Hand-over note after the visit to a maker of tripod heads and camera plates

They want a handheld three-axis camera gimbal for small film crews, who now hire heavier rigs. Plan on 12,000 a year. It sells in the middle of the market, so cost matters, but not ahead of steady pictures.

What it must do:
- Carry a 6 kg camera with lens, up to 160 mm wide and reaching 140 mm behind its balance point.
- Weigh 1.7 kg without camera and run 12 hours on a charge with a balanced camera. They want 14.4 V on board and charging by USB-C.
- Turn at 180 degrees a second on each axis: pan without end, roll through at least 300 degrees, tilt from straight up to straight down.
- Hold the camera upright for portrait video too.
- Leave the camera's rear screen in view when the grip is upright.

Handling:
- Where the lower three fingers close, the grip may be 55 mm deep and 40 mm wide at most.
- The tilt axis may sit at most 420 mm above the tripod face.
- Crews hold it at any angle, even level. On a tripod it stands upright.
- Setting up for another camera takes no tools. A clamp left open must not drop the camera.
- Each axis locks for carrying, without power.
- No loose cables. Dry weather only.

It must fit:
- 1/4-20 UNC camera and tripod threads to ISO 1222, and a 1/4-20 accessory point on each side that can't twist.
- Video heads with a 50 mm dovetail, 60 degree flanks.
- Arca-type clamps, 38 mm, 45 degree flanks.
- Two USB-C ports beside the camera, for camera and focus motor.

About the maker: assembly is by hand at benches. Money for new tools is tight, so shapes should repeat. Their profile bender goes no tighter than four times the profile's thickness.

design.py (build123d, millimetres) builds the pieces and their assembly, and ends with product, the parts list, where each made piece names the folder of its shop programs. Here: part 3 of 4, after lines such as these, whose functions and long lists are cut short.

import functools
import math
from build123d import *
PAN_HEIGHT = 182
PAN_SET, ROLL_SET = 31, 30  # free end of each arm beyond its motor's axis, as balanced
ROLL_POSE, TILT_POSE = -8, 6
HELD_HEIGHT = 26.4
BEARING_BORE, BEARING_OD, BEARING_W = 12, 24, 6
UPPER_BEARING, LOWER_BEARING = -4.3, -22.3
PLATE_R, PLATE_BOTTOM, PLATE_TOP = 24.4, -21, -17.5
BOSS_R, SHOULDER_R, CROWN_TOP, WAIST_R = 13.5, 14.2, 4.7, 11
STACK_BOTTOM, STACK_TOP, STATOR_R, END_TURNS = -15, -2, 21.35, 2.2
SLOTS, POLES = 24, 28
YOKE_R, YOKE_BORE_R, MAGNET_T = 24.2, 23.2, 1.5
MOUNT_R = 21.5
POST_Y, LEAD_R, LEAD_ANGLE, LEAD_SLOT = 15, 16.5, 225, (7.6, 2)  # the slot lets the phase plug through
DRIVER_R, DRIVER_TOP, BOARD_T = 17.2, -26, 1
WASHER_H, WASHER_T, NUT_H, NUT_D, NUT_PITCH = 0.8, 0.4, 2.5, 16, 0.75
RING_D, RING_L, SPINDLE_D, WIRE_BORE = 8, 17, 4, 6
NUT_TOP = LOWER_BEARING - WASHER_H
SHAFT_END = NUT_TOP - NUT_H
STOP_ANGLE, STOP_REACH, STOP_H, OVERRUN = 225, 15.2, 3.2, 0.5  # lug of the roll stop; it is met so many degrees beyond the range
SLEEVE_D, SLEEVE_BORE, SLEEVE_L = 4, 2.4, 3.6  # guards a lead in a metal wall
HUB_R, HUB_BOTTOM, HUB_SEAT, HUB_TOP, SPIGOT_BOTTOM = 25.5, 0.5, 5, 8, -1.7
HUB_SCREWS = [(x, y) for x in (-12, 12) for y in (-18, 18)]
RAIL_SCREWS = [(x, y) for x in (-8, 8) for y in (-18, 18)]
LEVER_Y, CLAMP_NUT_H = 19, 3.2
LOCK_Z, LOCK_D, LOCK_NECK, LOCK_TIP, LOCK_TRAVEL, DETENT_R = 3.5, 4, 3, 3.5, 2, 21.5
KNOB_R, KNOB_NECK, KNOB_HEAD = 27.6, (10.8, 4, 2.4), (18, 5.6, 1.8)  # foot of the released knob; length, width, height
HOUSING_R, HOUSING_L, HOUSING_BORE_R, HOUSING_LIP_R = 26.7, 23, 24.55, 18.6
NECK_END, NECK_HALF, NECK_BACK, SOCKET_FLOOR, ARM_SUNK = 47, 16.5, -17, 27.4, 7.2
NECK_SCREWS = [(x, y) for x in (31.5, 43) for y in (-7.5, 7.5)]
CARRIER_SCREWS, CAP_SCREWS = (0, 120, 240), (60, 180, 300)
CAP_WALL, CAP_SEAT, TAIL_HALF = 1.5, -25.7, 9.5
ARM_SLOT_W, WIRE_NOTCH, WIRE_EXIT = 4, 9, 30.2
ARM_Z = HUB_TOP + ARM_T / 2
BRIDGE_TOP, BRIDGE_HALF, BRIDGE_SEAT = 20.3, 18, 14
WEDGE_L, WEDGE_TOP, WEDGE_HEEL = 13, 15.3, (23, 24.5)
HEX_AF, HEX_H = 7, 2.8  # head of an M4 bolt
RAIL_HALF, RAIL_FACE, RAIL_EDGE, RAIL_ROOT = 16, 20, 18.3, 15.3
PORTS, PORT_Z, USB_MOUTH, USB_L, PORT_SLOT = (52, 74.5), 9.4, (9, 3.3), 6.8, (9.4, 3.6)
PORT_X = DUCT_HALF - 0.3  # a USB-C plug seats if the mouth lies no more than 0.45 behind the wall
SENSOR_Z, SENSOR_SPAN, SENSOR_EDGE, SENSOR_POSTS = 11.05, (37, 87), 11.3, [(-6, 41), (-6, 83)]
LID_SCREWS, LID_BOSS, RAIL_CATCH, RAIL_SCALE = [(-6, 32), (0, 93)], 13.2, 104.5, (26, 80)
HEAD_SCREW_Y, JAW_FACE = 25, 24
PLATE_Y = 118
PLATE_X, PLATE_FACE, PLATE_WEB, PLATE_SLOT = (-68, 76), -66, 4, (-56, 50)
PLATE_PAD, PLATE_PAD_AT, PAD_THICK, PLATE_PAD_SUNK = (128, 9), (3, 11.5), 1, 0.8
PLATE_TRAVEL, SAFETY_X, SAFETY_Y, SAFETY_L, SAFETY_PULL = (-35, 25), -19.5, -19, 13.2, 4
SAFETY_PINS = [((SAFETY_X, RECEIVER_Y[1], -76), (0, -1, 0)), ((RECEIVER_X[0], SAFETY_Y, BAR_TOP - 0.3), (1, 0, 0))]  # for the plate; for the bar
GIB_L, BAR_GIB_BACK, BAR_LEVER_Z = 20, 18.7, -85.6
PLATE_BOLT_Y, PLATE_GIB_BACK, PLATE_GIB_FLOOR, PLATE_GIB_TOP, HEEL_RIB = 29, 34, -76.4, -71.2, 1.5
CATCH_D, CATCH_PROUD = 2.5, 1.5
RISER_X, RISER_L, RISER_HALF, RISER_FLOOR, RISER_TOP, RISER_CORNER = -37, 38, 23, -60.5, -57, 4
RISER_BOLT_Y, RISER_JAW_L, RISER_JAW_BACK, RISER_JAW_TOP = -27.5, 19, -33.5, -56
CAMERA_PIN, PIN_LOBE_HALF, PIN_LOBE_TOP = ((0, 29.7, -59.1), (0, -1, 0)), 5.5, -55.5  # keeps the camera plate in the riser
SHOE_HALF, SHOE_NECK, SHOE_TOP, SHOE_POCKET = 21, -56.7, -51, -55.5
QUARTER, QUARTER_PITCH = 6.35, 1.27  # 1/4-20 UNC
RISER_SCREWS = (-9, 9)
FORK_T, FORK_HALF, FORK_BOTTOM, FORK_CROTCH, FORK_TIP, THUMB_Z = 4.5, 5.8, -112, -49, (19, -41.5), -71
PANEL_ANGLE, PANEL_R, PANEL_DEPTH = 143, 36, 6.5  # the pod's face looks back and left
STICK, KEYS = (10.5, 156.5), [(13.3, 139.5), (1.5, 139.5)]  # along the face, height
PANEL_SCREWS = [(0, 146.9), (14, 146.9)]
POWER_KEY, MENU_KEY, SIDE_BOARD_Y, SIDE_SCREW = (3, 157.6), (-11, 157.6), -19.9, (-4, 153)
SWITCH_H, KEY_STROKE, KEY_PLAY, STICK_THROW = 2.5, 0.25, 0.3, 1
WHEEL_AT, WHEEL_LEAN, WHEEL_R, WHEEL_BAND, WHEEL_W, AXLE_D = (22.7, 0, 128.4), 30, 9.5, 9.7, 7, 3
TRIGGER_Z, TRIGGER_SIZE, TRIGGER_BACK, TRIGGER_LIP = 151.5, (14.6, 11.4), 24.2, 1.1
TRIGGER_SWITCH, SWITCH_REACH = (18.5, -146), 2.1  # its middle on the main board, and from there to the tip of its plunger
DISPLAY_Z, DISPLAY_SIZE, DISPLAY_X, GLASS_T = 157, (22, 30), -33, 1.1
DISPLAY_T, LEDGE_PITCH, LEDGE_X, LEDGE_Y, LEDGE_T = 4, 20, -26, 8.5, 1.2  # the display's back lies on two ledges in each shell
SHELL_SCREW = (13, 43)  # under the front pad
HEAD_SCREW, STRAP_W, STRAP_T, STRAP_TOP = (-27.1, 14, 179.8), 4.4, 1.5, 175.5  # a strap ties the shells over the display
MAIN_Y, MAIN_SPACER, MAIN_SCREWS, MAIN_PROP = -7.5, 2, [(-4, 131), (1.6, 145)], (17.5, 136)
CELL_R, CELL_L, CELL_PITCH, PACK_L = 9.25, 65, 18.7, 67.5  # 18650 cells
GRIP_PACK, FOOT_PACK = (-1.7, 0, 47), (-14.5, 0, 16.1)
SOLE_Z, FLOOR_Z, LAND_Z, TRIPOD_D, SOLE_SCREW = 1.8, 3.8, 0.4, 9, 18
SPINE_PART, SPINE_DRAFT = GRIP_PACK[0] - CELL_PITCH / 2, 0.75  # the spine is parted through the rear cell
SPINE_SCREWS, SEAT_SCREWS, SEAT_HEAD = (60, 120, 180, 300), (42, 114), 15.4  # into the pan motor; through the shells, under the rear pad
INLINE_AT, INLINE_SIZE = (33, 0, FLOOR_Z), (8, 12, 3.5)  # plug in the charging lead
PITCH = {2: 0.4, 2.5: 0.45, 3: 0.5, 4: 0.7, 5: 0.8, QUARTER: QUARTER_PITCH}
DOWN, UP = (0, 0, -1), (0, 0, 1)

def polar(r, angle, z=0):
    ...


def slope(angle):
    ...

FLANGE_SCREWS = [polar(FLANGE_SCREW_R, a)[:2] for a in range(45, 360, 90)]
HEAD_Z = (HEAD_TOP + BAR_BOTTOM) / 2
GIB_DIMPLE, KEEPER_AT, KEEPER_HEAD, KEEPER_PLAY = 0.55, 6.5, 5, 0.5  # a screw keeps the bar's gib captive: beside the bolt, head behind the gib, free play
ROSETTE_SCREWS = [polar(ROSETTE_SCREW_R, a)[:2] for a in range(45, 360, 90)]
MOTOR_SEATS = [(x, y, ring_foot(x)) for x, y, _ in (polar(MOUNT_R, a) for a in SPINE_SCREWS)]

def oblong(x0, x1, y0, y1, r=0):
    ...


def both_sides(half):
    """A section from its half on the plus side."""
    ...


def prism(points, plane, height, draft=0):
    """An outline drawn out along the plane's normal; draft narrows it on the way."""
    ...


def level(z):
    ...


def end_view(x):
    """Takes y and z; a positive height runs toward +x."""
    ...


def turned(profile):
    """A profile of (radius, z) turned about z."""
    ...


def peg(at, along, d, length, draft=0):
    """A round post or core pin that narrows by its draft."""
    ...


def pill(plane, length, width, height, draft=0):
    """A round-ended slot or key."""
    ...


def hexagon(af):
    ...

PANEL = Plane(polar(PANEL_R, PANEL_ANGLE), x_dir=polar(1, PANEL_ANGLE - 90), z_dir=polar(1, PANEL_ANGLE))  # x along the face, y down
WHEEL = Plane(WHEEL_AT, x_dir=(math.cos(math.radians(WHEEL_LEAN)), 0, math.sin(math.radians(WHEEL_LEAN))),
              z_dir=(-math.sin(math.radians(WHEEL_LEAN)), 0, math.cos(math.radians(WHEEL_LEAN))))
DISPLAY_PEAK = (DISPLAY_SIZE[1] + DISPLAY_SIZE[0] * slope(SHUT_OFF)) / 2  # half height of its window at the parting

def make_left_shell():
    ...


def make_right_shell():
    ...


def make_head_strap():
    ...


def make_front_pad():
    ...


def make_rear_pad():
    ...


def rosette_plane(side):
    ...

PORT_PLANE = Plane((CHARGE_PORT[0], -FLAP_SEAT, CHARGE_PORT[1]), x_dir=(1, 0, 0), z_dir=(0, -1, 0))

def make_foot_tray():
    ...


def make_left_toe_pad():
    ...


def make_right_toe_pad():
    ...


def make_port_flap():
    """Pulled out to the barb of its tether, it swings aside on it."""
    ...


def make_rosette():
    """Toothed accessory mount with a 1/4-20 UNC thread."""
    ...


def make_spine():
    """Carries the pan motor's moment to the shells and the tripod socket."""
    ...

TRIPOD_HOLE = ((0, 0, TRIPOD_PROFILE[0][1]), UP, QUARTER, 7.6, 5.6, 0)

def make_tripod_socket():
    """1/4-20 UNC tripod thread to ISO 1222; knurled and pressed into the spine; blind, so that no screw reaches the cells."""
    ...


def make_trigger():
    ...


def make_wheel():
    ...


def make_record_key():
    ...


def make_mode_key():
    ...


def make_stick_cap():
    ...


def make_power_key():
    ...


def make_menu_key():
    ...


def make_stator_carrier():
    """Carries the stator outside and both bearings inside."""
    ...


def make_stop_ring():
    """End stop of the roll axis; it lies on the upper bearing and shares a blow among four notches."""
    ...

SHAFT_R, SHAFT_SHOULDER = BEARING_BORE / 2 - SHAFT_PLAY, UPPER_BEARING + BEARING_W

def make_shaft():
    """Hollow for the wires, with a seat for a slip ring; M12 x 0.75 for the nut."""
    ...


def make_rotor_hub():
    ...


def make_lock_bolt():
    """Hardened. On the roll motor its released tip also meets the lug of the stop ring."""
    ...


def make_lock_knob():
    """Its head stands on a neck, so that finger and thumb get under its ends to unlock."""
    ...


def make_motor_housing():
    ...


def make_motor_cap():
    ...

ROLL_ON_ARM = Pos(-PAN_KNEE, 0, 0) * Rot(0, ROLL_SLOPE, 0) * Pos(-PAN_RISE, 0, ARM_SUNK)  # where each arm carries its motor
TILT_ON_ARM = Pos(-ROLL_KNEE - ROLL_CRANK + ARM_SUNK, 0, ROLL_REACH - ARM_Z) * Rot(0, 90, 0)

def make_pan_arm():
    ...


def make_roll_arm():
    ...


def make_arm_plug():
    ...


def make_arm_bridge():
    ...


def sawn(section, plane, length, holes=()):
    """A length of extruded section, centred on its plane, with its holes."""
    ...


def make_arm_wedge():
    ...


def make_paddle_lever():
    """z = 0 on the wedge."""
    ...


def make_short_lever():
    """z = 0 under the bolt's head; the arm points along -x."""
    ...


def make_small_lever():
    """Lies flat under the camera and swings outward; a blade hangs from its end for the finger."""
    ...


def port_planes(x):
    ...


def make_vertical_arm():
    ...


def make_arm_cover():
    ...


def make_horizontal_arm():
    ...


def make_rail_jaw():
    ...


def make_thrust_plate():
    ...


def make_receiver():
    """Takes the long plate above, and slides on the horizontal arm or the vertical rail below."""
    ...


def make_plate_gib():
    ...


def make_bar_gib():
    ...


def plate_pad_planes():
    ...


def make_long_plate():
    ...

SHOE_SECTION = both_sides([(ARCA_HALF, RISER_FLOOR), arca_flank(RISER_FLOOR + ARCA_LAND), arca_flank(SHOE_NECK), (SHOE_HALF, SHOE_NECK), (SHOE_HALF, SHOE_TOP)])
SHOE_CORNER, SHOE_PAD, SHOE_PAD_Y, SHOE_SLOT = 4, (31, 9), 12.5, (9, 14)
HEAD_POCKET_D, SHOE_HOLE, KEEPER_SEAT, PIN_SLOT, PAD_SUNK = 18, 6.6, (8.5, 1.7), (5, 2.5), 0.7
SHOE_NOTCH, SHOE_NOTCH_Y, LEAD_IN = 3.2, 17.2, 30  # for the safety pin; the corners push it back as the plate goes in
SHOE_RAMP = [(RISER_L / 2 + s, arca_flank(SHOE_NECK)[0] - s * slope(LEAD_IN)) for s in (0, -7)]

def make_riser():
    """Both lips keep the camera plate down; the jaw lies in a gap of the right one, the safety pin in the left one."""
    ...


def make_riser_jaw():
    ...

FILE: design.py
def make_camera_plate():
    with BuildPart() as plate:
        add(prism(oblong(-RISER_L / 2, RISER_L / 2, -SHOE_HALF, SHOE_HALF, SHOE_CORNER), level(SHOE_NECK), 6))
        add(prism(oblong(-RISER_L / 2, RISER_L / 2, -SHOE_HALF, SHOE_HALF), level(SHOE_NECK), -6))
        add(sawn(SHOE_SECTION, Plane.YZ, RISER_L), mode=Mode.INTERSECT)
        add([peg((0, 0, SHOE_POCKET), DOWN, HEAD_POCKET_D, 6), peg((0, 0, SHOE_POCKET), UP, SHOE_HOLE, 6), peg((0, 0, SHOE_TOP), DOWN, *KEEPER_SEAT)],
            mode=Mode.SUBTRACT)
        add(pill(Plane((sum(SHOE_SLOT) / 2, 0, SHOE_TOP)), SHOE_SLOT[1] - SHOE_SLOT[0] + PIN_SLOT[0], PIN_SLOT[0], -PIN_SLOT[1]), mode=Mode.SUBTRACT)
        add([pill(Plane((0, y, SHOE_TOP)), *SHOE_PAD, -PAD_SUNK) for y in (-SHOE_PAD_Y, SHOE_PAD_Y)], mode=Mode.SUBTRACT)
        corner, deep = [*SHOE_RAMP, (RISER_L / 2, SHOE_RAMP[1][1])], SHOE_NECK - RISER_FLOOR
        add([prism([(a * x, b * y) for x, y in corner], level(RISER_FLOOR), deep) for a in (-1, 1) for b in (-1, 1)], mode=Mode.SUBTRACT)
        add([pill(Plane((0, side * (SHOE_NOTCH_Y + 2), RISER_FLOOR), x_dir=(0, 1, 0), z_dir=UP), SHOE_NOTCH + 4, SHOE_NOTCH, deep) for side in (-1, 1)],
            mode=Mode.SUBTRACT)
    return plate.part


def rubber_pad(recess):
    with BuildPart() as pad:
        add(pill(Plane.XY, recess[0] - 0.2, recess[1] - 0.2, PAD_THICK))
    return pad.part


def make_camera_pad():
    return rubber_pad(SHOE_PAD)


def make_plate_pad():
    return rubber_pad(PLATE_PAD)


FORK_SLOT = (FORK_BOTTOM + 4.2, FORK_CROTCH - 4.5)  # its ends at the back


def make_lens_support():
    """x across, y up, z forward from the plate's nose."""
    x, y = FORK_TIP
    half = [(FORK_HALF, FORK_BOTTOM, 5.5), (FORK_HALF, FORK_CROTCH - 5.5, 4), (x + 2.2, y - 1.2, 1.6), (x - 0.6, y + 1.8, 1.6), (3.5, FORK_CROTCH, 6)]
    bottom, top = FORK_SLOT
    with BuildPart() as fork:
        add(prism(both_sides(half), Plane.XY, FORK_T, 6))
        add(pill(Plane((0, (top + bottom) / 2, FORK_T), x_dir=(0, 1, 0), z_dir=UP), top - bottom + 2 * FORK_T * slope(4), 5, -FORK_T, 4), mode=Mode.SUBTRACT)
    return fork.part


THUMB_DISH = 5
THUMB_PROFILE = [(1.6, -FORK_T - 7), (2, -FORK_T - 6.6), (2, -2), (1.5, -2), (1.5, 0), (4.5, 0), (4.5, 7), (6.5, 7), (7, 7.5), (7, 16.5), (6.5, 17)]


def make_thumbscrew():
    """z = 0 on the lens support; M4, knurled head."""
    top = THUMB_PROFILE[-1][1]
    with BuildPart() as screw:
        add(turned([(0, THUMB_PROFILE[0][1]), *THUMB_PROFILE, (THUMB_DISH, top), (0, top - THUMB_DISH * slope(30))]))
    return screw.part


# ======================================================================== boards, bare; parts on +z
DRIVER_NOTCH = (12.6, 2)  # phase leads: inner radius, half width
KEYHOLE_SLOT = (6.6, 2)  # lets the bus plug through: reach from the axis, width
MAIN_OUTLINE = [(-19, -112.5), (15, -112.5), (15, -121), (11.6, -126.8, 1), (22, -132.8), (20.3, -138, 1), (20.3, -150), (-27, -150), (-27, -138), (-19, -130, 1)]
PANEL_OUTLINE = oblong(-2.5, 16.5, -161.6, -136.3)
SIDE_OUTLINE = oblong(-15, 7.5, 149.5, 160)
SENSOR_OUTLINE = oblong(-8.8, SENSOR_EDGE, -SENSOR_SPAN[1], -SENSOR_SPAN[0])
# Plugs: x, y, the way the wires leave (deg), side of the board
DRIVER_PLUGS = {"in": (13, 0, 0, 1), "out": (-12.8, -1, 0, 1), "motor": (*polar(8.6, 360 - LEAD_ANGLE)[:2], 360 - LEAD_ANGLE, 1)}
MAIN_PLUGS = {"battery": (3.2, -123.2, 90, 1), "charge": (-9.1, -117.3, 0, 1), "pan": (7.6, -144.9, 0, 1), "ring": (-6.2, -146.5, 270, 1),
              "side": (-15.7, -147, 270, 1), "display": (-24, -144.8, 180, 1), "panel": (-17.2, -138, 180, 1)}
PANEL_PLUG, SIDE_PLUG, SENSOR_PLUG = (6.8, -148.6, 90, -1), (4.8, 153.7, 180, -1), (3, -41, 90, 1)
PLUG_L, PLUG_H, BATTERY_PLUG = 4.5, 1.55, (7.4, 15.8, 2)
SIGNAL_PLUG_BACK, SIGNAL_PLUG_H = 1.65, 1.75
SIGNAL_WAYS = {"Display plug": 4, "Side plug": 5, "Panel plug": 6}  # a finer series, with a count of its own for each lead: none fits another's socket


def board(shape, holes):
    with BuildPart() as pcb:
        add(shape)
        for x, y, d in holes:
            add(peg((x, y, 0), UP, d, BOARD_T), mode=Mode.SUBTRACT)
    return pcb.part


DRIVER_HOLES = [(0, -POST_Y, 2.2), (0, POST_Y, 2.2)]
MAIN_HOLES = [(x, -z, 2.4) for x, z in MAIN_SCREWS]
PANEL_BOARD_HOLES = [(s, -z, 2.2) for s, z in PANEL_SCREWS]
SIDE_HOLES = [(*SIDE_SCREW, 2.4)]
SENSOR_HOLES = [(x, -y, 2.2) for x, y in SENSOR_POSTS]


def driver_keyhole():
    """The round part holds the slip ring's spindle; the lead from the shaft is threaded through the slot with its plug on."""
    reach, width = KEYHOLE_SLOT
    with BuildSketch() as keyhole:
        Circle((SPINDLE_D + 0.05) / 2)
        SlotOverall(reach, width, align=(Align.MAX, Align.CENTER))
    return keyhole.face()


def make_driver_board():
    r, half = DRIVER_NOTCH
    notch = Rot(0, 0, -LEAD_ANGLE) * prism(oblong(r, DRIVER_R + 2, -half, half, 1), Plane.XY, BOARD_T)
    return board(peg((0, 0, 0), UP, 2 * DRIVER_R, BOARD_T).cut(notch, Solid.extrude(driver_keyhole(), (0, 0, BOARD_T))), DRIVER_HOLES)


def make_main_board():
    return board(prism(MAIN_OUTLINE, Plane.XY, BOARD_T), MAIN_HOLES)


def make_panel_board():
    return board(prism(PANEL_OUTLINE, Plane.XY, BOARD_T), PANEL_BOARD_HOLES)


def make_side_board():
    return board(prism(SIDE_OUTLINE, Plane.XY, BOARD_T), SIDE_HOLES)


def make_sensor_board():
    return board(prism(SENSOR_OUTLINE, Plane.XY, BOARD_T), SENSOR_HOLES)


# ======================================================================== bought parts
def ring(inner, outer, z0, z1):
    return turned(oblong(inner / 2, outer / 2, z0, z1))


def fastener(kind, d, length):
    """Origin under the head (on top of a countersunk one); the shank points to -z."""
    r = d / 2
    tip = [(0, -length), (0.76 * r, -length), (r, 0.12 * d - length)]
    head, key = {"countersunk": ([(r, -0.62 * d), (1.12 * d, 0), (0, 0)], (0, 0.6 * d)),
                 "cap": ([(r, 0), (0.9 * d, 0), (0.9 * d, 0.9 * d), (0.82 * d, d), (0, d)], (d, 0.8 * d)),
                 "button": ([(r, 0), (0.94 * d, 0), (0.94 * d, 0.1 * d), (0.72 * d, 0.4 * d), (0.4 * d, 0.56 * d), (0, 0.56 * d)], (0.56 * d, 0.6 * d)),
                 "pan": ([(r, 0), (2, 0), (2, 0.7), (1.2, 1.6), (0, 1.6)], (1.6, 0)), "tapping": ([(r, 0), (2.1, 0), (2.1, 1), (1.4, 1.8), (0, 1.8)], (1.8, 0)),
                 "hexagon": ([(r, 0), (0, 0)], None)}[kind]
    if kind == "tapping":
        tip = [(0, -length), (0.2, -length), (r, 1.76 - length)]
    with BuildPart() as screw:
        add(turned(tip + head))
        if not key:
            add(prism(hexagon(HEX_AF), Plane.XY, HEX_H))
        elif key[1]:
            add(prism(hexagon(key[1]), level(key[0]), -0.44 * d), mode=Mode.SUBTRACT)
        else:
            add([prism(oblong(-a, a, -b, b), level(key[0]), -1) for a, b in ((1, 0.25), (0.25, 1))], mode=Mode.SUBTRACT)
    return screw.part


def necked_screw(*head):
    """1/4-20 UNC, necked so that it stays captive."""
    r = QUARTER / 2
    return turned([(0, -9), (r - 0.6, -9), (r, -8.4), (r, -4.4), (2.4, -4.4), (2.4, -2.8), (r, -2.8), (r, 0), *head])


def make_riser_screw():
    with BuildPart() as screw:
        add(necked_screw((6.5, 0), (6.5, 3), (6, 3.5), (0, 3.5)))
        add(prism(oblong(-7, 7, -0.9, 0.9), level(3.5), -1.8), mode=Mode.SUBTRACT)
    return screw.part


def make_camera_screw():
    """Turned by its finger ring, which is drawn folded and overhangs the head for a fingernail."""
    with BuildPart() as screw:
        add(necked_screw((5.5, 0), (5.5, 1.5), (3.5, 1.5), (3.5, 4.2), (0, 4.2)))
        add(prism(oblong(-0.7, 0.7, -6.7, 6.7), level(2.1), 1.4))  # the ring's pivot
        add(ring(11.8, 15, 2.1, 3.5) & prism(oblong(0, 8, -8, 8), level(1), 4))
    return screw.part


def make_keeper_ring():
    with BuildPart() as keeper:
        Torus(3.15, 0.75)
    return keeper.part


def make_sleeve():
    """Slit, so that it goes round a lead that has its plugs on."""
    with BuildPart() as sleeve:
        add(ring(SLEEVE_BORE, SLEEVE_D, 0, SLEEVE_L))
        add(prism(oblong(0, SLEEVE_D, -0.05, 0.05), Plane.XY, SLEEVE_L), mode=Mode.SUBTRACT)
    return sleeve.part


def make_clamp_nut():
    with BuildPart() as nut:
        add(prism(hexagon(HEX_AF), Plane.XY, CLAMP_NUT_H))
        add(peg((0, 0, 0), UP, 4, CLAMP_NUT_H), mode=Mode.SUBTRACT)
    return nut.part


def make_spacer():
    return ring(2.2, 4, 0, MAIN_SPACER)


def make_inner_ring():
    return ring(BEARING_BORE, 15.8, 0, BEARING_W)


def make_outer_ring():
    r, w = BEARING_OD / 2, BEARING_W
    return turned([(7.95, 0.3), (10.25, 0.3), (10.25, 0), (r, 0), (r, w), (10.25, w), (10.25, w - 0.3), (7.95, w - 0.3)])


def make_wave_washer():
    wave = (WASHER_H - WASHER_T) / 2
    rims = [Edge.make_spline([polar(r, a, wave + wave * math.cos(math.radians(3 * a))) for a in range(0, 360, 10)], periodic=True) for r in (6.1, 9)]
    with BuildPart() as washer:
        extrude(Face.make_surface_from_curves(*rims), amount=WASHER_T, dir=UP)
    return washer.part


def make_shaft_nut():
    with BuildPart() as nut:
        add(turned([(6.2, 0), (NUT_D / 2, 0), (NUT_D / 2, NUT_H - 0.3), (NUT_D / 2 - 0.3, NUT_H), (6.2, NUT_H), (6, NUT_H - 0.2), (6, 0.2)]))
        add(prism(oblong(-9, 9, -1, 1), level(NUT_H), -1), mode=Mode.SUBTRACT)
    return nut.part


def make_encoder_magnet():
    return ring(NUT_D + 0.04, 20, NUT_TOP - 2, NUT_TOP)


YOKE_RING_R, TOOTH_HALF, TIP_R = 14.5, 0.85, 20.55


@functools.cache
def make_stator_core():
    with BuildPart() as core:
        with BuildSketch(level(STACK_BOTTOM)):
            Circle(STATOR_R)
            Circle(TIP_R, mode=Mode.SUBTRACT)
            with PolarLocations(STATOR_R, SLOTS, start_angle=180 / SLOTS):
                Rectangle(3, 1.2, mode=Mode.SUBTRACT)
            with PolarLocations((YOKE_RING_R + TIP_R) / 2, SLOTS):
                Rectangle(TIP_R - YOKE_RING_R + 0.8, 2 * TOOTH_HALF)
            Circle(YOKE_RING_R)
            Circle(BOSS_R + 0.02, mode=Mode.SUBTRACT)
        extrude(amount=STACK_TOP - STACK_BOTTOM)
    return core.part


def make_stator_winding():
    inner, outer, high = YOKE_RING_R + 0.3, TIP_R - 0.4, STACK_TOP - STACK_BOTTOM
    with BuildPart() as coil:
        add(prism([(inner, -1.75), (outer, -2.4), (outer, 2.4), (inner, 1.75)], level(STACK_BOTTOM - END_TURNS), high + 2 * END_TURNS))
        add(prism(oblong(-2.4, 2.4, STACK_BOTTOM - END_TURNS, STACK_TOP + END_TURNS, 2), end_view(inner), outer - inner), mode=Mode.INTERSECT)
        add(prism(oblong(inner - 1, outer + 1, -TOOTH_HALF, TOOTH_HALF), level(STACK_BOTTOM), high), mode=Mode.SUBTRACT)
    with BuildPart() as winding:
        with PolarLocations(0, SLOTS):
            add(coil.part)
        add(ring(2 * inner - 1, 2 * inner + 0.6, STACK_BOTTOM - 1.3, STACK_BOTTOM - 0.3))  # links from coil to coil
    return winding.part


def make_magnet_ring():
    with BuildPart() as rotor:
        with BuildSketch(level(STACK_BOTTOM)):
            Circle(YOKE_BORE_R + 0.3)
            Circle(YOKE_BORE_R - MAGNET_T, mode=Mode.SUBTRACT)
            with PolarLocations(YOKE_BORE_R, POLES):
                Rectangle(5, 1.4, mode=Mode.SUBTRACT)
        extrude(amount=STACK_TOP - STACK_BOTTOM)
        add(ring(2 * YOKE_BORE_R, 2 * YOKE_R, STACK_BOTTOM - 0.5, HUB_BOTTOM))
    return rotor.part


SPINDLE_END = DRIVER_TOP - BOARD_T - 0.3


def make_slip_ring_capsule():
    return turned([(SPINDLE_D / 2 + 0.05, SHAFT_END), (RING_D / 2, SHAFT_END), (RING_D / 2, SHAFT_END + RING_L), (0, SHAFT_END + RING_L),
                   (0, SHAFT_END + RING_L - 2), (SPINDLE_D / 2 + 0.05, SHAFT_END + RING_L - 2)])


def make_slip_ring_spindle():
    return turned(oblong(0, SPINDLE_D / 2, SPINDLE_END, SHAFT_END + RING_L - 2.1))


DETENT_D, DETENT_L, DETENT_NOSE, DETENT_S, DETENT_SLOT, DETENT_DEEP = 3, 7, 1.5, 0.4, 0.4, 0.5


def make_detent_body():
    r = DETENT_NOSE / 2
    lip = 0.12 * r
    mouth = math.sqrt(r * r - max(0, r - DETENT_S - lip) ** 2) + 0.02
    with BuildPart() as body:
        with Locations((0, 0, -DETENT_L / 2)):
            Cylinder(DETENT_D / 2, DETENT_L)
        chamfer(body.edges().filter_by(GeomType.CIRCLE), 0.08 * DETENT_D)
        with Locations((0, 0, -lip / 2)):
            Cylinder(mouth, lip, mode=Mode.SUBTRACT)  # rolled in, keeps the ball
        with Locations((0, 0, -lip - 0.3 * DETENT_L)):
            Cylinder(r + 0.05, 0.6 * DETENT_L, mode=Mode.SUBTRACT)  # room for the spring
        with Locations((0, 0, DETENT_DEEP / 2 - DETENT_L)):
            Box(2 * DETENT_D, DETENT_SLOT, DETENT_DEEP, mode=Mode.SUBTRACT)
    return body.part


def make_detent_ball():
    with BuildPart() as ball:
        with Locations((0, 0, DETENT_S - DETENT_NOSE / 2)):
            Sphere(DETENT_NOSE / 2)
    return ball.part

def make_catch_body():
    return turned([(0, -6), (1.7, -6), (2.04, -5.6), (2.04, 0), (CATCH_D / 2 + 0.03, 0), (CATCH_D / 2 + 0.03, -3 - CATCH_PROUD), (0, -3 - CATCH_PROUD)])


def make_catch_pin():
    return turned([(0, -3), (CATCH_D / 2, -3), (CATCH_D / 2, CATCH_PROUD - 0.4), (CATCH_D / 2 - 0.4, CATCH_PROUD), (0, CATCH_PROUD)])


def make_safety_body():
    """z = 0 on the receiver's side; M5."""
    r = CATCH_D / 2 + 0.03
    return turned([(r, -6), (2.5, -6), (2.5, 0), (3, 0), (3, 1.5), (r, 1.5)])


def make_safety_pin():
    """Sprung pin with its pull knob."""
    return turned([(0, -SAFETY_L), (CATCH_D / 2, -SAFETY_L), (CATCH_D / 2, 1.5), (1.6, 1.5), (1.6, 6), (4, 6.6), (4, 9), (3.3, 9.7), (0, 9.7)])


def make_battery_pack():
    """One of the battery's two blocks: two 18650 cells side by side along z, with a board on their ends."""
    with BuildPart() as pack:
        add([peg((x, 0, 0), UP, 2 * CELL_R, CELL_L) for x in (-CELL_PITCH / 2, CELL_PITCH / 2)])
        add(prism(oblong(-2, 2, -2.5, 2.5), Plane.XY, CELL_L))
        add(prism(oblong(-12, 12, -3.5, 3.5, 1), level(CELL_L), PACK_L - CELL_L))
    return pack.part


def plug(ways):
    """Header with its plug; the wires leave along +x."""
    half = 0.6 * ways + 0.9
    with BuildPart() as header:
        add(prism(oblong(-PLUG_L / 2, PLUG_L / 2, -half, half), Plane.XY, PLUG_H))
        add(prism(oblong(-PLUG_L / 2, -PLUG_L / 2 + 0.8, -0.6, 0.6), level(0.8), 1), mode=Mode.SUBTRACT)  # key
    return header.part


def signal_plug(name):
    """Side-entry header with its plug; the wires leave along +x."""
    half = 0.4 * SIGNAL_WAYS[name] + 1.1
    with BuildPart() as header:
        add(prism(oblong(-SIGNAL_PLUG_BACK, PLUG_L / 2, -half, half), Plane.XY, SIGNAL_PLUG_H))
        add(prism(oblong(-SIGNAL_PLUG_BACK, 0.8 - SIGNAL_PLUG_BACK, 0.6 - half, half - 0.6), level(0.3), 2), mode=Mode.SUBTRACT)  # over the solder tails
    return header.part


def make_battery_plug():
    """Header with its plug; the wires leave along +x."""
    length, width, high = BATTERY_PLUG
    return prism(oblong(-length / 2, length / 2, -width / 2, width / 2), Plane.XY, high)


def make_inline_plug():
    """Both halves, latched."""
    x, y, high = INLINE_SIZE
    return prism(oblong(-x / 2, x / 2, -y / 2, y / 2, 0.5), Plane.XY, high)


def make_key_switch():
    with BuildPart() as switch:
        add(prism(oblong(-2.1, 2.1, -1.6, 1.6), Plane.XY, 1.7))
        add(peg((0, 0, 1.7), DOWN, 2.26, 0.7 + KEY_STROKE), mode=Mode.SUBTRACT)
    return switch.part


def make_key_plunger():
    return peg((0, 0, 1), UP, 2.2, SWITCH_H - 1)


def make_trigger_switch():
    """Side-acting; its plunger points along +x."""
    with BuildPart() as switch:
        add(prism(oblong(-1.45, 1.45, -1.75, 1.75), Plane.XY, 1.35))
        add(prism(oblong(0.5 - KEY_STROKE, 2, -0.88, 0.88), level(0.27), 0.86), mode=Mode.SUBTRACT)
    return switch.part


def make_trigger_plunger():
    return prism(oblong(0.5, SWITCH_REACH, -0.85, 0.85), level(0.3), 0.8)


def make_joystick():
    with BuildPart() as stick:
        add(prism(oblong(-5, 5, -5, 5, 1.5), Plane.XY, 4))
        add(prism(oblong(-3.5 - STICK_THROW, 3.5 + STICK_THROW, -4.25, 4.25), level(1.5), 2.5), mode=Mode.SUBTRACT)
    return stick.part


def make_joystick_carriage():
    with BuildPart() as carriage:
        add(prism(oblong(-3.5, 3.5, -4.2, 4.2), level(1.5), 2.4))
        add(prism(oblong(-2.05, 2.05, -2 - STICK_THROW, 2 + STICK_THROW), level(2.3), 2), mode=Mode.SUBTRACT)
    return carriage.part


def make_joystick_stem():
    with BuildPart() as stem:
        add(prism(oblong(-2, 2, -2, 2), level(2.3), 1.5))
        add(peg((0, 0, 3.8), UP, 1.96, PANEL_DEPTH - 1))
    return stem.part


def make_encoder_body():
    with BuildPart() as body:
        add(prism([(-4.5, MAIN_Y + BOARD_T), (1.6, MAIN_Y + BOARD_T), (3.5, -1.5), (3.5, 3.5, 2), (-3.5, 3.5, 2)], level(WHEEL_W / 2 + 1.1), 2.8))
        add(peg((0, 0, 0), UP, 4.1, 10), mode=Mode.SUBTRACT)
    return body.part


def make_encoder_hub():
    with BuildPart() as hub:
        add(peg((0, 0, WHEEL_W / 2 + 1.1), UP, 4, 2.8))
        add(prism(hexagon(2), Plane.XY, 10), mode=Mode.SUBTRACT)
    return hub.part


def make_display():
    """The module behind its cover glass, which is cut to the window."""
    w, h, peak = DISPLAY_SIZE[0] / 2 - 0.02, DISPLAY_SIZE[1] / 2 - 0.05, DISPLAY_PEAK - 0.05
    with BuildPart() as display:
        add(prism([(0, -peak), (w, -h), (w, h), (0, peak), (-w, h), (-w, -h)], Plane.XY, -GLASS_T))
        add(prism(oblong(-w, w, -h, h, 0.5), level(-GLASS_T), GLASS_T - DISPLAY_T))
    return display.part


def make_usb_socket():
    """USB-C, mouth 8.4 x 2.6 at z = 0."""
    with BuildPart() as socket:
        add(pill(Plane.XY, *USB_MOUTH, -USB_L))
        add(pill(Plane.XY, 8.4, 2.6, -6.2), mode=Mode.SUBTRACT)
        add(prism(oblong(-3.3, 3.3, -0.35, 0.35), level(-6.2), 4.4))
    return socket.part


# ======================================================================== where everything stands
def placed(at, z_dir, x_dir=None):
    return Location(Plane(at, x_dir=x_dir, z_dir=z_dir))


def chain(grip):
    """From the grip outward: each motor, its hub and the arm that this carries."""
    pan = grip * Pos(0, 0, PAN_HEIGHT)
    pan_arm = pan * Pos(PAN_SET, 0, ARM_Z)
    roll = pan_arm * ROLL_ON_ARM
    roll_hub = roll * Rot(0, 0, 90 + ROLL_POSE)
    roll_arm = roll_hub * Pos(ROLL_SET, 0, ARM_Z)
    tilt = roll_arm * TILT_ON_ARM
    tilt_hub = tilt * Rot(0, 0, 180 + TILT_POSE)
    return (pan, roll, tilt), (pan, roll_hub, tilt_hub), (pan_arm, roll_arm), tilt_hub * Rot(90, 0, 0)


GRIP = Pos(0, 0, HELD_HEIGHT) * Location((0, 0, 0), chain(Location())[3].inverse().orientation)
MOTORS, HUBS, ARMS, CRADLE = chain(GRIP)
RAIL, PLATE = HUBS[2], CRADLE * Pos(0, PLATE_Y, 0)
RISER = PLATE * Pos(RISER_X, 0, 0)
FLIP = Rot(180, 0, 0)
DRIVERS = [m * Pos(0, 0, DRIVER_TOP) * FLIP for m in MOTORS]
MAIN = GRIP * placed((0, MAIN_Y, 0), (0, 1, 0), (1, 0, 0))
POD = GRIP * Location(PANEL)
POD_BOARD = POD * Pos(0, 0, -PANEL_DEPTH - BOARD_T)
SIDE = GRIP * placed((0, SIDE_BOARD_Y + BOARD_T, 0), (0, -1, 0), (1, 0, 0))
SENSOR = RAIL * Pos(0, 0, SENSOR_Z + BOARD_T) * FLIP
DIAL = GRIP * Location(WHEEL)
ROSETTES = [GRIP * Location(rosette_plane(side)) for side in (-1, 1)]
BOLTS = [h * placed((0, 0, LOCK_Z), (0, -1, 0), (1, 0, 0)) for h in HUBS]
DETENTS = [h * placed((LOCK_NECK / 2 + 0.05, -DETENT_R, LOCK_Z), (-1, 0, 0)) for h in HUBS]
PADDLES = [h * Pos(0, LEVER_Y, WEDGE_TOP) for h in HUBS[:2]]
GIB_REACH = 12 - (GIB_DIMPLE + 0.6 * (2.25 - 1.52))  # from a gib's back to the head of its bolt of 12
LEVERS = [CRADLE * placed((JAW_FACE + 1, HEAD_SCREW_Y, HEAD_Z), (1, 0, 0), UP),
          PLATE * placed((-BAR_GIB_BACK - GIB_REACH, 0, BAR_LEVER_Z), (-1, 0, 0), (0, -1, 0))]
PLATE_LEVER, RISER_LEVER = PLATE * Pos(0, PLATE_BOLT_Y, PLATE_GIB_TOP) * Rot(0, 0, 180), RISER * Pos(0, RISER_BOLT_Y, RISER_JAW_TOP)
CATCH = RAIL * Pos(0, RAIL_CATCH, RAIL_FACE)
PINS = [frame * placed(at, -Vector(along)) for frame, (at, along) in zip((PLATE, PLATE, RISER), (*SAFETY_PINS, CAMERA_PIN))]
KEEPER = PLATE * placed((-BAR_GIB_BACK - KEEPER_HEAD, KEEPER_AT, BAR_LEVER_Z), (-1, 0, 0))
FLAP = GRIP * Location(PORT_PLANE)
THUMBSCREW = PLATE * placed((PLATE_X[1] - 0.05 + FORK_T, 0, THUMB_Z), (1, 0, 0))
SLEEVES = [*[m * Pos(*polar(LEAD_R, LEAD_ANGLE, PLATE_BOTTOM)) for m in MOTORS], *[m * Pos(WIRE_EXIT, 0, -ARM_SUNK - 7) for m in MOTORS[1:]]]
PACKS = [GRIP * Pos(*GRIP_PACK), GRIP * placed(FOOT_PACK, (1, 0, 0), (0, 1, 0))]


def on_board(frame, x, y, angle=0, side=1):
    return frame * Pos(x, y, BOARD_T * (side > 0)) * Rot(0, 0, angle) * Rot(180 * (side < 0), 0, 0)


AXES = ("pan", "roll", "tilt")
PLUGS = {**{f"{axis} motor": on_board(d, *DRIVER_PLUGS["motor"]) for axis, d in zip(AXES, DRIVERS)},
         "charge": on_board(MAIN, *MAIN_PLUGS["charge"])}
WIDE_PLUGS = {**{f"{axis} {end}": on_board(d, *DRIVER_PLUGS[end]) for axis, d in zip(AXES, DRIVERS) for end in ("in", "out")},
              **{name: on_board(MAIN, *MAIN_PLUGS[name]) for name in ("pan", "ring")}, "sensor board": on_board(SENSOR, *SENSOR_PLUG)}
DISPLAY_PLUGS = {"display": on_board(MAIN, *MAIN_PLUGS["display"])}
SIDE_PLUGS = {"side": on_board(MAIN, *MAIN_PLUGS["side"]), "side board": on_board(SIDE, *SIDE_PLUG)}
PANEL_PLUGS = {"panel": on_board(MAIN, *MAIN_PLUGS["panel"]), "panel board": on_board(POD_BOARD, *PANEL_PLUG)}
BATTERY_SOCKET = on_board(MAIN, *MAIN_PLUGS["battery"])
SWITCHES = [*[on_board(POD_BOARD, s, -z) for s, z in KEYS], *[on_board(SIDE, *key) for key in (POWER_KEY, MENU_KEY)]]
JOYSTICK = on_board(POD_BOARD, STICK[0], -STICK[1])

if __name__ == "__main__":
    carrier, core, winding, magnets, hub, shaft = make_stator_carrier(), make_stator_core(), make_stator_winding(), make_magnet_ring(), make_rotor_hub(), make_shaft()
    inner, outer, washer, nut = make_inner_ring(), make_outer_ring(), make_wave_washer(), make_shaft_nut()
    encoder_magnet, driver, capsule, spindle = make_encoder_magnet(), make_driver_board(), make_slip_ring_capsule(), make_slip_ring_spindle()
    bolt, knob, detent, ball = make_lock_bolt(), make_lock_knob(), make_detent_body(), make_detent_ball()
    housing, cap, bridge, wedge, paddle, arm_plug = make_motor_housing(), make_motor_cap(), make_arm_bridge(), make_arm_wedge(), make_paddle_lever(), make_arm_plug()
    rosette, pack, usb = make_rosette(), make_battery_pack(), make_usb_socket()
    short_lever, small_lever, riser_screw, camera_pad = make_short_lever(), make_small_lever(), make_riser_screw(), make_camera_pad()
    plate_pad, clamp_nut = make_plate_pad(), make_clamp_nut()
    plug_4, plug_5, key_switch, key_plunger = plug(4), plug(5), make_key_switch(), make_key_plunger()
    display_plug, side_plug, panel_plug = map(signal_plug, SIGNAL_WAYS)
    safety_body, safety_pin, sleeve, spacer = make_safety_body(), make_safety_pin(), make_sleeve(), make_spacer()
    screw = functools.cache(fastener)
    assembly = Compound(children=[
        GRIP * make_right_shell(),  # Right shell-1
        GRIP * make_left_shell(),  # Left shell-1
        GRIP * make_foot_tray(),  # Foot tray-1
        GRIP * make_front_pad(),  # Front pad-1
        GRIP * make_rear_pad(),  # Rear pad-1
        GRIP * make_left_toe_pad(),  # Left toe pad-1
        GRIP * make_right_toe_pad(),  # Right toe pad-1
        GRIP * make_spine(),  # Spine-1
        GRIP * make_tripod_socket(),  # Tripod socket-1
        FLAP * make_port_flap(),  # Port flap-1
        FLAP * usb,  # Charging socket-1
        GRIP * Pos(*INLINE_AT) * make_inline_plug(),  # Inline plug-1
        GRIP * Pos(HEAD_SCREW[0], 0, STRAP_TOP) * make_head_strap(),  # Head strap-1
        *[GRIP * Pos(HEAD_SCREW[0], side * HEAD_SCREW[1], HEAD_SCREW[2]) * screw("countersunk", 2, 6) for side in (-1, 1)],  # Head screw
        *[r * rosette for r in ROSETTES],  # Rosette
        *[r * Pos(*p, 0.9) * screw("pan", 2, 8) for r in ROSETTES for p in ROSETTE_SCREWS if p[0] > 0],  # Front rosette screw
        *[r * Pos(*p, 0.9) * screw("pan", 2, 10) for r in ROSETTES for p in ROSETTE_SCREWS if p[0] < 0],  # Rear rosette screw
        GRIP * placed((SHELL_SCREW[0], -2, SHELL_SCREW[1]), (0, -1, 0)) * screw("tapping", 2.2, 9.5),  # Shell screw-1
        *[GRIP * placed((SPINE_PART, side * SEAT_HEAD, z), (0, side, 0)) * screw("countersunk", 2.5, 6) for side in (-1, 1) for z in SEAT_SCREWS],  # Seat screw
        GRIP * Pos(SOLE_SCREW, 0, SOLE_Z) * FLIP * screw("countersunk", 2, 4),  # Sole screw-1
        *[GRIP * Pos(*seat) * FLIP * screw("button", 2.5, 10) for seat in MOTOR_SEATS],  # Spine screw
        *[p * pack for p in PACKS],  # Battery pack
        MAIN * make_main_board(),  # Main board-1
        *[on_board(MAIN, x, y, 0, -1) * spacer for x, y, _ in MAIN_HOLES],  # Spacer
        *[on_board(MAIN, x, y) * screw("pan", 2, 5) for x, y, _ in MAIN_HOLES],  # Main board screw
        on_board(MAIN, *TRIGGER_SWITCH) * make_trigger_switch(),  # Trigger switch-1
        on_board(MAIN, *TRIGGER_SWITCH) * make_trigger_plunger(),  # Trigger plunger-1
        GRIP * placed((TRIGGER_BACK + TRIGGER_LIP, 0, TRIGGER_Z), (1, 0, 0), (0, 1, 0)) * make_trigger(),  # Trigger-1
        DIAL * make_wheel(),  # Wheel-1
        DIAL * make_encoder_body(),  # Wheel encoder-1
        DIAL * make_encoder_hub(),  # Wheel encoder hub-1
        GRIP * placed((DISPLAY_X, 0, DISPLAY_Z), (-1, 0, 0), (0, 1, 0)) * make_display(),  # Display-1
        POD_BOARD * make_panel_board(),  # Panel board-1
        *[on_board(POD_BOARD, x, y, 0, -1) * screw("pan", 2, 5) for x, y, _ in PANEL_BOARD_HOLES],  # Panel screw
        JOYSTICK * make_joystick(),  # Joystick-1
        JOYSTICK * make_joystick_carriage(),  # Joystick carriage-1
        JOYSTICK * make_joystick_stem(),  # Joystick stem-1
        POD * Pos(STICK[0], -STICK[1], 0) * make_stick_cap(),  # Stick cap-1
        POD * Pos(KEYS[0][0], -KEYS[0][1], 0) * make_record_key(),  # Record key-1
        POD * Pos(KEYS[1][0], -KEYS[1][1], 0) * make_mode_key(),  # Mode key-1
        SIDE * make_side_board(),  # Side board-1
        on_board(SIDE, *SIDE_SCREW, 0, -1) * screw("tapping", 2.2, 6.5),  # Side board screw-1
        SIDE * Pos(*POWER_KEY, BOARD_T + SWITCH_H) * make_power_key(),  # Power key-1
        SIDE * Pos(*MENU_KEY, BOARD_T + SWITCH_H) * make_menu_key(),  # Menu key-1
        *[s * key_switch for s in SWITCHES],  # Key switch
        *[s * key_plunger for s in SWITCHES],  # Key plunger
        *[m * carrier for m in MOTORS],  # Stator carrier
        *[m * core for m in MOTORS],  # Stator core
        *[m * winding for m in MOTORS],  # Stator winding
        *[h * magnets for h in HUBS],  # Magnet ring
        *[m * Pos(0, 0, z) * outer for m in MOTORS for z in (UPPER_BEARING, LOWER_BEARING)],  # Bearing outer ring
        *[h * Pos(0, 0, z) * inner for h in HUBS for z in (UPPER_BEARING, LOWER_BEARING)],  # Bearing inner ring
        *[h * hub for h in HUBS],  # Rotor hub
        *[h * shaft for h in HUBS],  # Shaft
        *[h * Pos(*p, HUB_TOP) * screw("countersunk", 2.5, 6) for h in HUBS for p in FLANGE_SCREWS],  # Flange screw
        *[h * Pos(0, 0, NUT_TOP) * washer for h in HUBS],  # Wave washer
        *[h * Pos(0, 0, NUT_TOP) * FLIP * nut for h in HUBS],  # Shaft nut
        *[h * encoder_magnet for h in HUBS],  # Encoder magnet
        *[HUBS[i] * capsule for i in (0, 2)],  # Slip ring capsule
        *[MOTORS[i] * spindle for i in (0, 2)],  # Slip ring spindle
        *[d * driver for d in DRIVERS],  # Driver board
        *[on_board(d, 0, y) * screw("pan", 2, 5) for d in DRIVERS for y in (-POST_Y, POST_Y)],  # Driver screw
        *[b * bolt for b in BOLTS],  # Lock bolt
        *[b * Pos(0, 0, KNOB_R) * knob for b in BOLTS],  # Lock knob
        *[d * detent for d in DETENTS],  # Detent
        *[d * Pos(0, 0, -0.1) * ball for d in DETENTS],  # Detent ball
        MOTORS[1] * Pos(0, 0, SHAFT_SHOULDER) * Rot(0, 0, STOP_ANGLE) * make_stop_ring(),  # Stop ring-1
        *[s * sleeve for s in SLEEVES],  # Sleeve
        *[m * housing for m in MOTORS[1:]],  # Motor housing
        *[m * cap for m in MOTORS[1:]],  # Motor cap
        *[m * Pos(*polar(MOUNT_R, a, -HOUSING_L)) * FLIP * screw("countersunk", 2.5, 5) for m in MOTORS[1:] for a in CARRIER_SCREWS],  # Carrier screw
        *[m * Pos(*polar(MOUNT_R, a, CAP_SEAT)) * FLIP * screw("button", 2.5, 8) for m in MOTORS[1:] for a in CAP_SCREWS],  # Cap screw
        *[m * Pos(*p) * screw("countersunk", 2.5, 8) for m in MOTORS[1:] for p in NECK_SCREWS],  # Neck screw
        ARMS[0] * make_pan_arm(),  # Pan arm-1
        ARMS[1] * make_roll_arm(),  # Roll arm-1
        *[a * placed((0, 0, 0), (1, 0, 0), (0, 1, 0)) * arm_plug for a in ARMS],  # Arm plug
        *[h * bridge for h in HUBS[:2]],  # Arm bridge
        *[h * Pos(*p, BRIDGE_SEAT) * screw("cap", 2.5, 10) for h, spots in zip(HUBS, (HUB_SCREWS, HUB_SCREWS, RAIL_SCREWS)) for p in spots],  # Hub screw
        *[h * wedge for h in HUBS[:2]],  # Arm wedge
        *[p * paddle for p in PADDLES],  # Paddle lever
        *[p * screw("hexagon", 4, 14) for p in PADDLES],  # Paddle bolt
        *[h * Pos(0, LEVER_Y, HUB_SEAT - CLAMP_NUT_H) * clamp_nut for h in HUBS[:2]],  # Clamp nut
        RAIL * make_vertical_arm(),  # Vertical arm-1
        RAIL * make_arm_cover(),  # Arm cover-1
        *[RAIL * Pos(*p, LID_BOSS + 2) * screw("tapping", 2.2, 6.5) for p in LID_SCREWS],  # Cover screw
        SENSOR * make_sensor_board(),  # Sensor board-1
        *[on_board(SENSOR, x, y) * screw("pan", 2, 5) for x, y, _ in SENSOR_HOLES],  # Sensor screw
        *[RAIL * Location(plane) * usb for plane in port_planes(PORT_X)],  # Camera port
        *[p * plug_4 for p in PLUGS.values()],  # Plug
        *[p * plug_5 for p in WIDE_PLUGS.values()],  # Wide plug
        *[p * display_plug for p in DISPLAY_PLUGS.values()],  # Display plug
        *[p * side_plug for p in SIDE_PLUGS.values()],  # Side plug
        *[p * panel_plug for p in PANEL_PLUGS.values()],  # Panel plug
        BATTERY_SOCKET * make_battery_plug(),  # Battery plug-1
        CATCH * make_catch_body(),  # Catch-1
        CATCH * make_catch_pin(),  # Catch pin-1
        CRADLE * make_horizontal_arm(),  # Horizontal arm-1
        CRADLE * Pos(0, 0, HEAD_Z) * make_rail_jaw(),  # Rail jaw-1
        LEVERS[0] * Pos(0, 0, -1) * FLIP * Pos(0, 0, -1) * make_thrust_plate(),  # Thrust plate-1
        *[place * short_lever for place in LEVERS],  # Short lever
        LEVERS[0] * screw("hexagon", 4, 16),  # Jaw bolt-1
        LEVERS[1] * screw("hexagon", 4, 12),  # Gib bolt-1
        PLATE * make_receiver(),  # Receiver-1
        PLATE * make_bar_gib(),  # Bar gib-1
        PLATE * make_plate_gib(),  # Plate gib-1
        PLATE_LEVER * screw("hexagon", 4, 10),  # Plate bolt-1
        KEEPER * screw("pan", 2, 8),  # Gib keeper-1
        *[place * safety_body for place in PINS],  # Safety body
        *[place * safety_pin for place in PINS],  # Safety pin
        PLATE * make_long_plate(),  # Long plate-1
        *[PLATE * Location(plane) * plate_pad for plane in plate_pad_planes()],  # Plate pad
        PLATE * placed((PLATE_X[1] - 0.05, 0, 0), (1, 0, 0), (0, 1, 0)) * make_lens_support(),  # Lens support-1
        THUMBSCREW * make_thumbscrew(),  # Thumbscrew-1
        RISER * make_riser(),  # Riser-1
        RISER * make_riser_jaw(),  # Riser jaw-1
        *[RISER * Pos(x, 0, PLATE_FACE - PLATE_WEB) * FLIP * riser_screw for x in RISER_SCREWS],  # Riser screw
        *[place * small_lever for place in (RISER_LEVER, PLATE_LEVER)],  # Small lever
        RISER_LEVER * screw("hexagon", 4, 10),  # Riser bolt-1
        RISER * make_camera_plate(),  # Camera plate-1
        *[RISER * Pos(0, y, SHOE_TOP - PAD_SUNK) * camera_pad for y in (-SHOE_PAD_Y, SHOE_PAD_Y)],  # Camera pad
        RISER * Pos(0, 0, SHOE_POCKET) * FLIP * make_camera_screw(),  # Camera screw-1
        RISER * Pos(0, 0, SHOE_TOP - 0.9) * make_keeper_ring(),  # Keeper ring-1
    ])

    GREY, BLACK, RUBBER, KEY_GREY = "#b4b6b8 plastic", "#1c1d1f paint", "#222325 rubber", "#2c2d30 plastic"
    ANODISED = "#1c1d1f anodised"

    def made(name, material, finish, **more):
        return {name: {"folder": name.lower().replace(" ", "_"), "material": material, "finish": finish, **more}}

    def unit(name, material, finish, grams, **more):
        return {"bought": name, "material": material, "finish": finish, "grams": grams, **more}

    def thread(male, d, start, end, pitch=None):
        return {"male": male, "d": d, "pitch": pitch or PITCH[d], "from": list(start), "to": list(end)}

    def black(name):
        return {"bought": name, "finish": "blackened steel"}

    MOTOR = "frameless outer-rotor gimbal motor 48 x 13, 24 slots, 28 poles, 14.4 V 3 A, 3.2 ohm, 0.7 N m peak"  # 0.23 N m an ampere
    SLIP_RING = "capsule slip ring 8 x 17, 8 gold circuits, 2 A each"
    DETENT = "ball plunger M3 x 7, slot, steel, heavy spring, 5 to 7 N"
    PLUNGER = "press-fit spring plunger 4 x 6, knurled body, pin 2.5, stainless, 2 to 5 N"
    INDEX_PIN = "miniature index plunger M5, pin 2.5, travel 4, stainless"
    KEY_SWITCH, SIDE_SWITCH = "tactile switch 4.2 x 3.2 x 2.5, surface mount, 1.6 N", "side-acting tactile switch EVQP7A, 3.5 x 2.9, surface mount, 2.2 N"
    THUMB_STICK = "two-axis sliding joystick 10 x 10, 10 k, self-centring"
    WHEEL_ENCODER = "wheel encoder 7 mm, 24 detents"
    CAMERA_SCREW = unit("camera screw 1/4-20 x 9, slotted, stainless", "stainless steel 303", "stainless steel", 5,
                        threads=[thread(True, QUARTER, (0, 0, -9), (0, 0, -4.4))])
    pieces = {
        **made("Right shell", "PC-ABS", GREY), **made("Left shell", "PC-ABS", GREY), **made("Foot tray", "PC-ABS", GREY),
        **made("Front pad", "rubber EPDM", RUBBER), **made("Rear pad", "rubber EPDM", RUBBER), **made("Left toe pad", "rubber EPDM", RUBBER),
        **made("Right toe pad", "rubber EPDM", RUBBER),
        **made("Port flap", "rubber EPDM", RUBBER), **made("Camera pad", "rubber EPDM", RUBBER), **made("Plate pad", "rubber EPDM", RUBBER),
        **made("Head strap", "stainless steel 304", "stainless steel"), **made("Stop ring", "sintered steel", "steel"),
        **made("Spine", "aluminium A380", "aluminium"),
        **made("Tripod socket", "stainless steel 303", "stainless steel",
               threads=[thread(False, QUARTER, TRIPOD_HOLE[0], Vector(TRIPOD_HOLE[0]) + (0, 0, TRIPOD_HOLE[4]))]),
        **made("Rosette", "aluminium A380", BLACK, threads=[thread(False, QUARTER, (0, 0, -7), (0, 0, 2.4))]),
        **made("Trigger", "ABS", KEY_GREY), **made("Wheel", "ABS", KEY_GREY), **made("Stick cap", "ABS", KEY_GREY), **made("Record key", "ABS", KEY_GREY),
        **made("Mode key", "ABS", KEY_GREY),
        **made("Power key", "ABS", KEY_GREY), **made("Menu key", "ABS", KEY_GREY), **made("Lock knob", "ABS", KEY_GREY), **made("Arm plug", "ABS", KEY_GREY),
        **made("Main board", "FR4", "green"), **made("Panel board", "FR4", "green"), **made("Side board", "FR4", "green"),
        **made("Driver board", "FR4", "green"), **made("Sensor board", "FR4", "green"),
        **made("Stator carrier", "aluminium A380", "aluminium"), **made("Rotor hub", "aluminium A380", BLACK), **made("Motor housing", "aluminium A380", BLACK),
        **made("Motor cap", "PC-ABS", GREY),
        **made("Shaft", "stainless steel 303", "stainless steel", threads=[thread(True, 12, (0, 0, SHAFT_END), (0, 0, LOWER_BEARING - 0.3), NUT_PITCH)]),
        **made("Lock bolt", "stainless steel 420", "stainless steel"),
        **made("Pan arm", "aluminium 6063-T6", ANODISED), **made("Roll arm", "aluminium 6063-T6", ANODISED), **made("Arm bridge", "aluminium A380", BLACK),
        **made("Arm wedge", "aluminium 6063-T6", ANODISED),
        **made("Paddle lever", "zinc", BLACK), **made("Short lever", "zinc", BLACK), **made("Small lever", "zinc", BLACK),
        **made("Vertical arm", "aluminium A380", BLACK), **made("Arm cover", "PC-ABS", GREY), **made("Horizontal arm", "aluminium A380", BLACK),
        **made("Rail jaw", "aluminium 6063-T6", ANODISED), **made("Thrust plate", "stainless steel 304", "stainless steel"),
        **made("Receiver", "aluminium 6063-T6", ANODISED), **made("Bar gib", "aluminium 6063-T6", ANODISED), **made("Plate gib", "aluminium 6063-T6", ANODISED),
        **made("Long plate", "aluminium A380", BLACK, threads=[thread(False, 4, (PLATE_X[1], 0, THUMB_Z), (PLATE_X[1] - 9, 0, THUMB_Z))]),
        **made("Lens support", "aluminium A380", BLACK),
        **made("Thumbscrew", "aluminium 6061-T6", "aluminium", threads=[thread(True, 4, (0, 0, -FORK_T - 7), (0, 0, -2))]),
        **made("Riser", "aluminium 6063-T6", ANODISED), **made("Riser jaw", "aluminium 6063-T6", ANODISED),
        **made("Camera plate", "aluminium 6063-T6", ANODISED),
        "Stator core": unit(MOTOR, "electrical steel M270-35A", "steel", 52), "Stator winding": unit(MOTOR, "copper", "copper", 31),
        "Magnet ring": unit(MOTOR, "mild steel S235", "nickel", 34),
        "Bearing outer ring": {"bought": "BEARING 6901"}, "Bearing inner ring": {"bought": "BEARING 6901"},
        "Wave washer": unit("wave spring washer 12 x 18 x 0.4, for 12 mm shaft, 110 N", "spring steel", "bright steel", 0.43, flexible=True),
        "Shaft nut": unit("slotted round panel nut M12x0.75, 16 wide, 2.5 thick, brass", "brass", "nickel", 1.8,
                          threads=[thread(False, 12, (0, 0, 0), (0, 0, NUT_H), NUT_PITCH)]),
        "Encoder magnet": unit("ring magnet 20 x 16 x 2, magnetised across, neodymium", "neodymium", "nickel", 1.7),
        "Slip ring capsule": unit(SLIP_RING, "PC", "black plastic", 2), "Slip ring spindle": unit(SLIP_RING, "brass", "brass", 1),
        "Detent": unit(DETENT, "mild steel", "blackened steel", 0.29, threads=[thread(True, 3, (0, 0, -7), (0, 0, 0))]),
        "Detent ball": unit(DETENT, "hardened steel", "hardened steel", 0.014),
        "Catch": unit(PLUNGER, "stainless steel 303", "stainless steel", 0.4), "Catch pin": unit(PLUNGER, "stainless steel 303", "stainless steel", 0.15),
        "Safety body": unit(INDEX_PIN, "stainless steel 303", "stainless steel", 0.95, threads=[thread(True, 5, (0, 0, -6), (0, 0, 0))]),
        "Safety pin": unit(INDEX_PIN, "stainless steel 303", "stainless steel", 2.2),
        "Sleeve": unit("slit silicone cable bush 4 x 2.4, 3.6 long", "silicone", "black rubber", 0.034),
        "Spacer": unit("round spacer 4 x 2.2, 2 long, nylon", "PA6", "white plastic", 0.02),
        "Panel screw": unit("thread-forming screw for plastics 2 x 5, pan head", "bolt steel 23MnB4", "zinc steel", 0.22,
                            threads=[thread(True, 2, (0, 0, -5), (0, 0, 0), -0.9)]),
        "Battery pack": unit("lithium-ion battery pack 4S1P in two blocks of two 18650 cells, 14.4 V 2600 mAh 15 A, with protection and balancing board and "
                             "thermistor", "steel", "#2b6cb0 plastic", 94),
        "Battery plug": unit("Pico-Lock header and plug, 2.0 pitch, 6 ways, keyed, 5 A a way", "PA6", "black plastic", 0.4),
        "Inline plug": unit("wire-to-wire plug and socket, 1.5 pitch, 4 ways, keyed, 3 A", "PA6", "white plastic", 0.4),
        "Plug": unit("Pico-EZmate header and plug, 4 ways, keyed, 3 A", "PA6", "white plastic", 0.1),
        "Wide plug": unit("Pico-EZmate header and plug, 5 ways, keyed, 3 A", "PA6", "white plastic", 0.12),
        **{name: unit(f"JST SUR header and plug, 0.8 pitch, {ways} ways, keyed, 0.5 A", "PA6", "white plastic", round(0.015 * ways, 2))
           for name, ways in SIGNAL_WAYS.items()},
        "Key switch": unit(KEY_SWITCH, "PA6", "steel", 0.05), "Key plunger": unit(KEY_SWITCH, "PA6", "black plastic", 0.007),
        "Trigger switch": unit(SIDE_SWITCH, "PA6", "steel", 0.025), "Trigger plunger": unit(SIDE_SWITCH, "PA6", "black plastic", 0.003),
        "Joystick": unit(THUMB_STICK, "PA6", "steel", 0.5), "Joystick carriage": unit(THUMB_STICK, "PA6", "black plastic", 0.12),
        "Joystick stem": unit(THUMB_STICK, "PA6", "black plastic", 0.05),
        "Wheel encoder": unit(WHEEL_ENCODER, "PA6", "steel", 0.4), "Wheel encoder hub": unit(WHEEL_ENCODER, "acetal (POM)", "white plastic", 0.05),
        "Display": unit("OLED display module 0.96 inch with cover glass, 3.3 V 20 mA", "glass", "#08090b plastic", 4),
        "Charging socket": unit("USB-C socket on a lead, 20 V 3 A", "stainless steel 304", "stainless steel", 0.6),
        "Camera port": unit("USB-C socket, surface mount, 5 V 1.5 A", "stainless steel 304", "stainless steel", 0.6),
        "Riser screw": CAMERA_SCREW,
        "Camera screw": {**CAMERA_SCREW, "bought": "camera screw 1/4-20 x 9 with folding finger ring, stainless", "grams": 4},
        "Keeper ring": {"bought": "ORING 4.8x1.5"},
        "Side board screw": {"bought": "TAPPING 2.2x6.5"}, "Cover screw": black("TAPPING 2.2x6.5"), "Shell screw": {"bought": "TAPPING 2.2x9.5"},
        # These go in with thread locker:
        "Sole screw": black("ISO10642 M2x4"), "Carrier screw": black("ISO10642 M2.5x5"), "Flange screw": black("ISO10642 M2.5x6"),
        "Seat screw": black("ISO10642 M2.5x6"), "Neck screw": black("ISO10642 M2.5x8"), "Spine screw": black("ISO7380 M2.5x10"),
        "Cap screw": black("ISO7380 M2.5x8"), "Hub screw": black("ISO4762 M2.5x10"), "Head screw": black("ISO10642 M2x6"),
        "Driver screw": {"bought": "ISO7045 M2x5"}, "Sensor screw": {"bought": "ISO7045 M2x5"}, "Main board screw": {"bought": "ISO7045 M2x5"},
        "Front rosette screw": black("ISO7045 M2x8"), "Rear rosette screw": black("ISO7045 M2x10"), "Gib keeper": black("ISO7045 M2x8"),
        # These turn with their levers, greased:
        "Paddle bolt": unit("hexagon bolt M4 x 14, left-hand thread, steel 8.8", "bolt steel 23MnB4", "blackened steel", 2.3,
                            threads=[thread(True, 4, (0, 0, -14), (0, 0, 0))]),

        "Jaw bolt": {"bought": "ISO4017 M4x16"}, "Gib bolt": black("ISO4017 M4x12"), "Plate bolt": black("ISO4017 M4x10"), "Riser bolt": black("ISO4017 M4x10"),
        "Clamp nut": unit("hexagon nut M4, left-hand thread, steel 8", "bolt steel 23MnB4", "zinc steel", 0.75,
                          threads=[thread(False, 4, (0, 0, 0), (0, 0, CLAMP_NUT_H))])}

    def named(name, *numbers):
        return [f"{name}-{n}" for n in numbers or (1,)]

    def share(name, each, k):
        """The k-th lot of a piece that comes so many to a motor."""
        return named(name, *range(each * (k - 1) + 1, each * k + 1))

    def one_each(*names, k=1):
        return [f"{name}-{k}" for name in names]

    def plugs(*names):
        kinds = {"Plug": PLUGS, "Wide plug": WIDE_PLUGS, "Display plug": DISPLAY_PLUGS, "Side plug": SIDE_PLUGS, "Panel plug": PANEL_PLUGS}
        return [f"{piece}-{n}" for piece, places in kinds.items() for n, name in enumerate(places, 1) if name in names]

    def driver_plugs(k):
        return plugs(*[f"{AXES[k - 1]} {name}" for name in DRIVER_PLUGS])

    KEY_NAMES = ("Record key", "Mode key", "Power key", "Menu key")
    RING_OF = {1: 1, 3: 2}  # motor: its slip ring
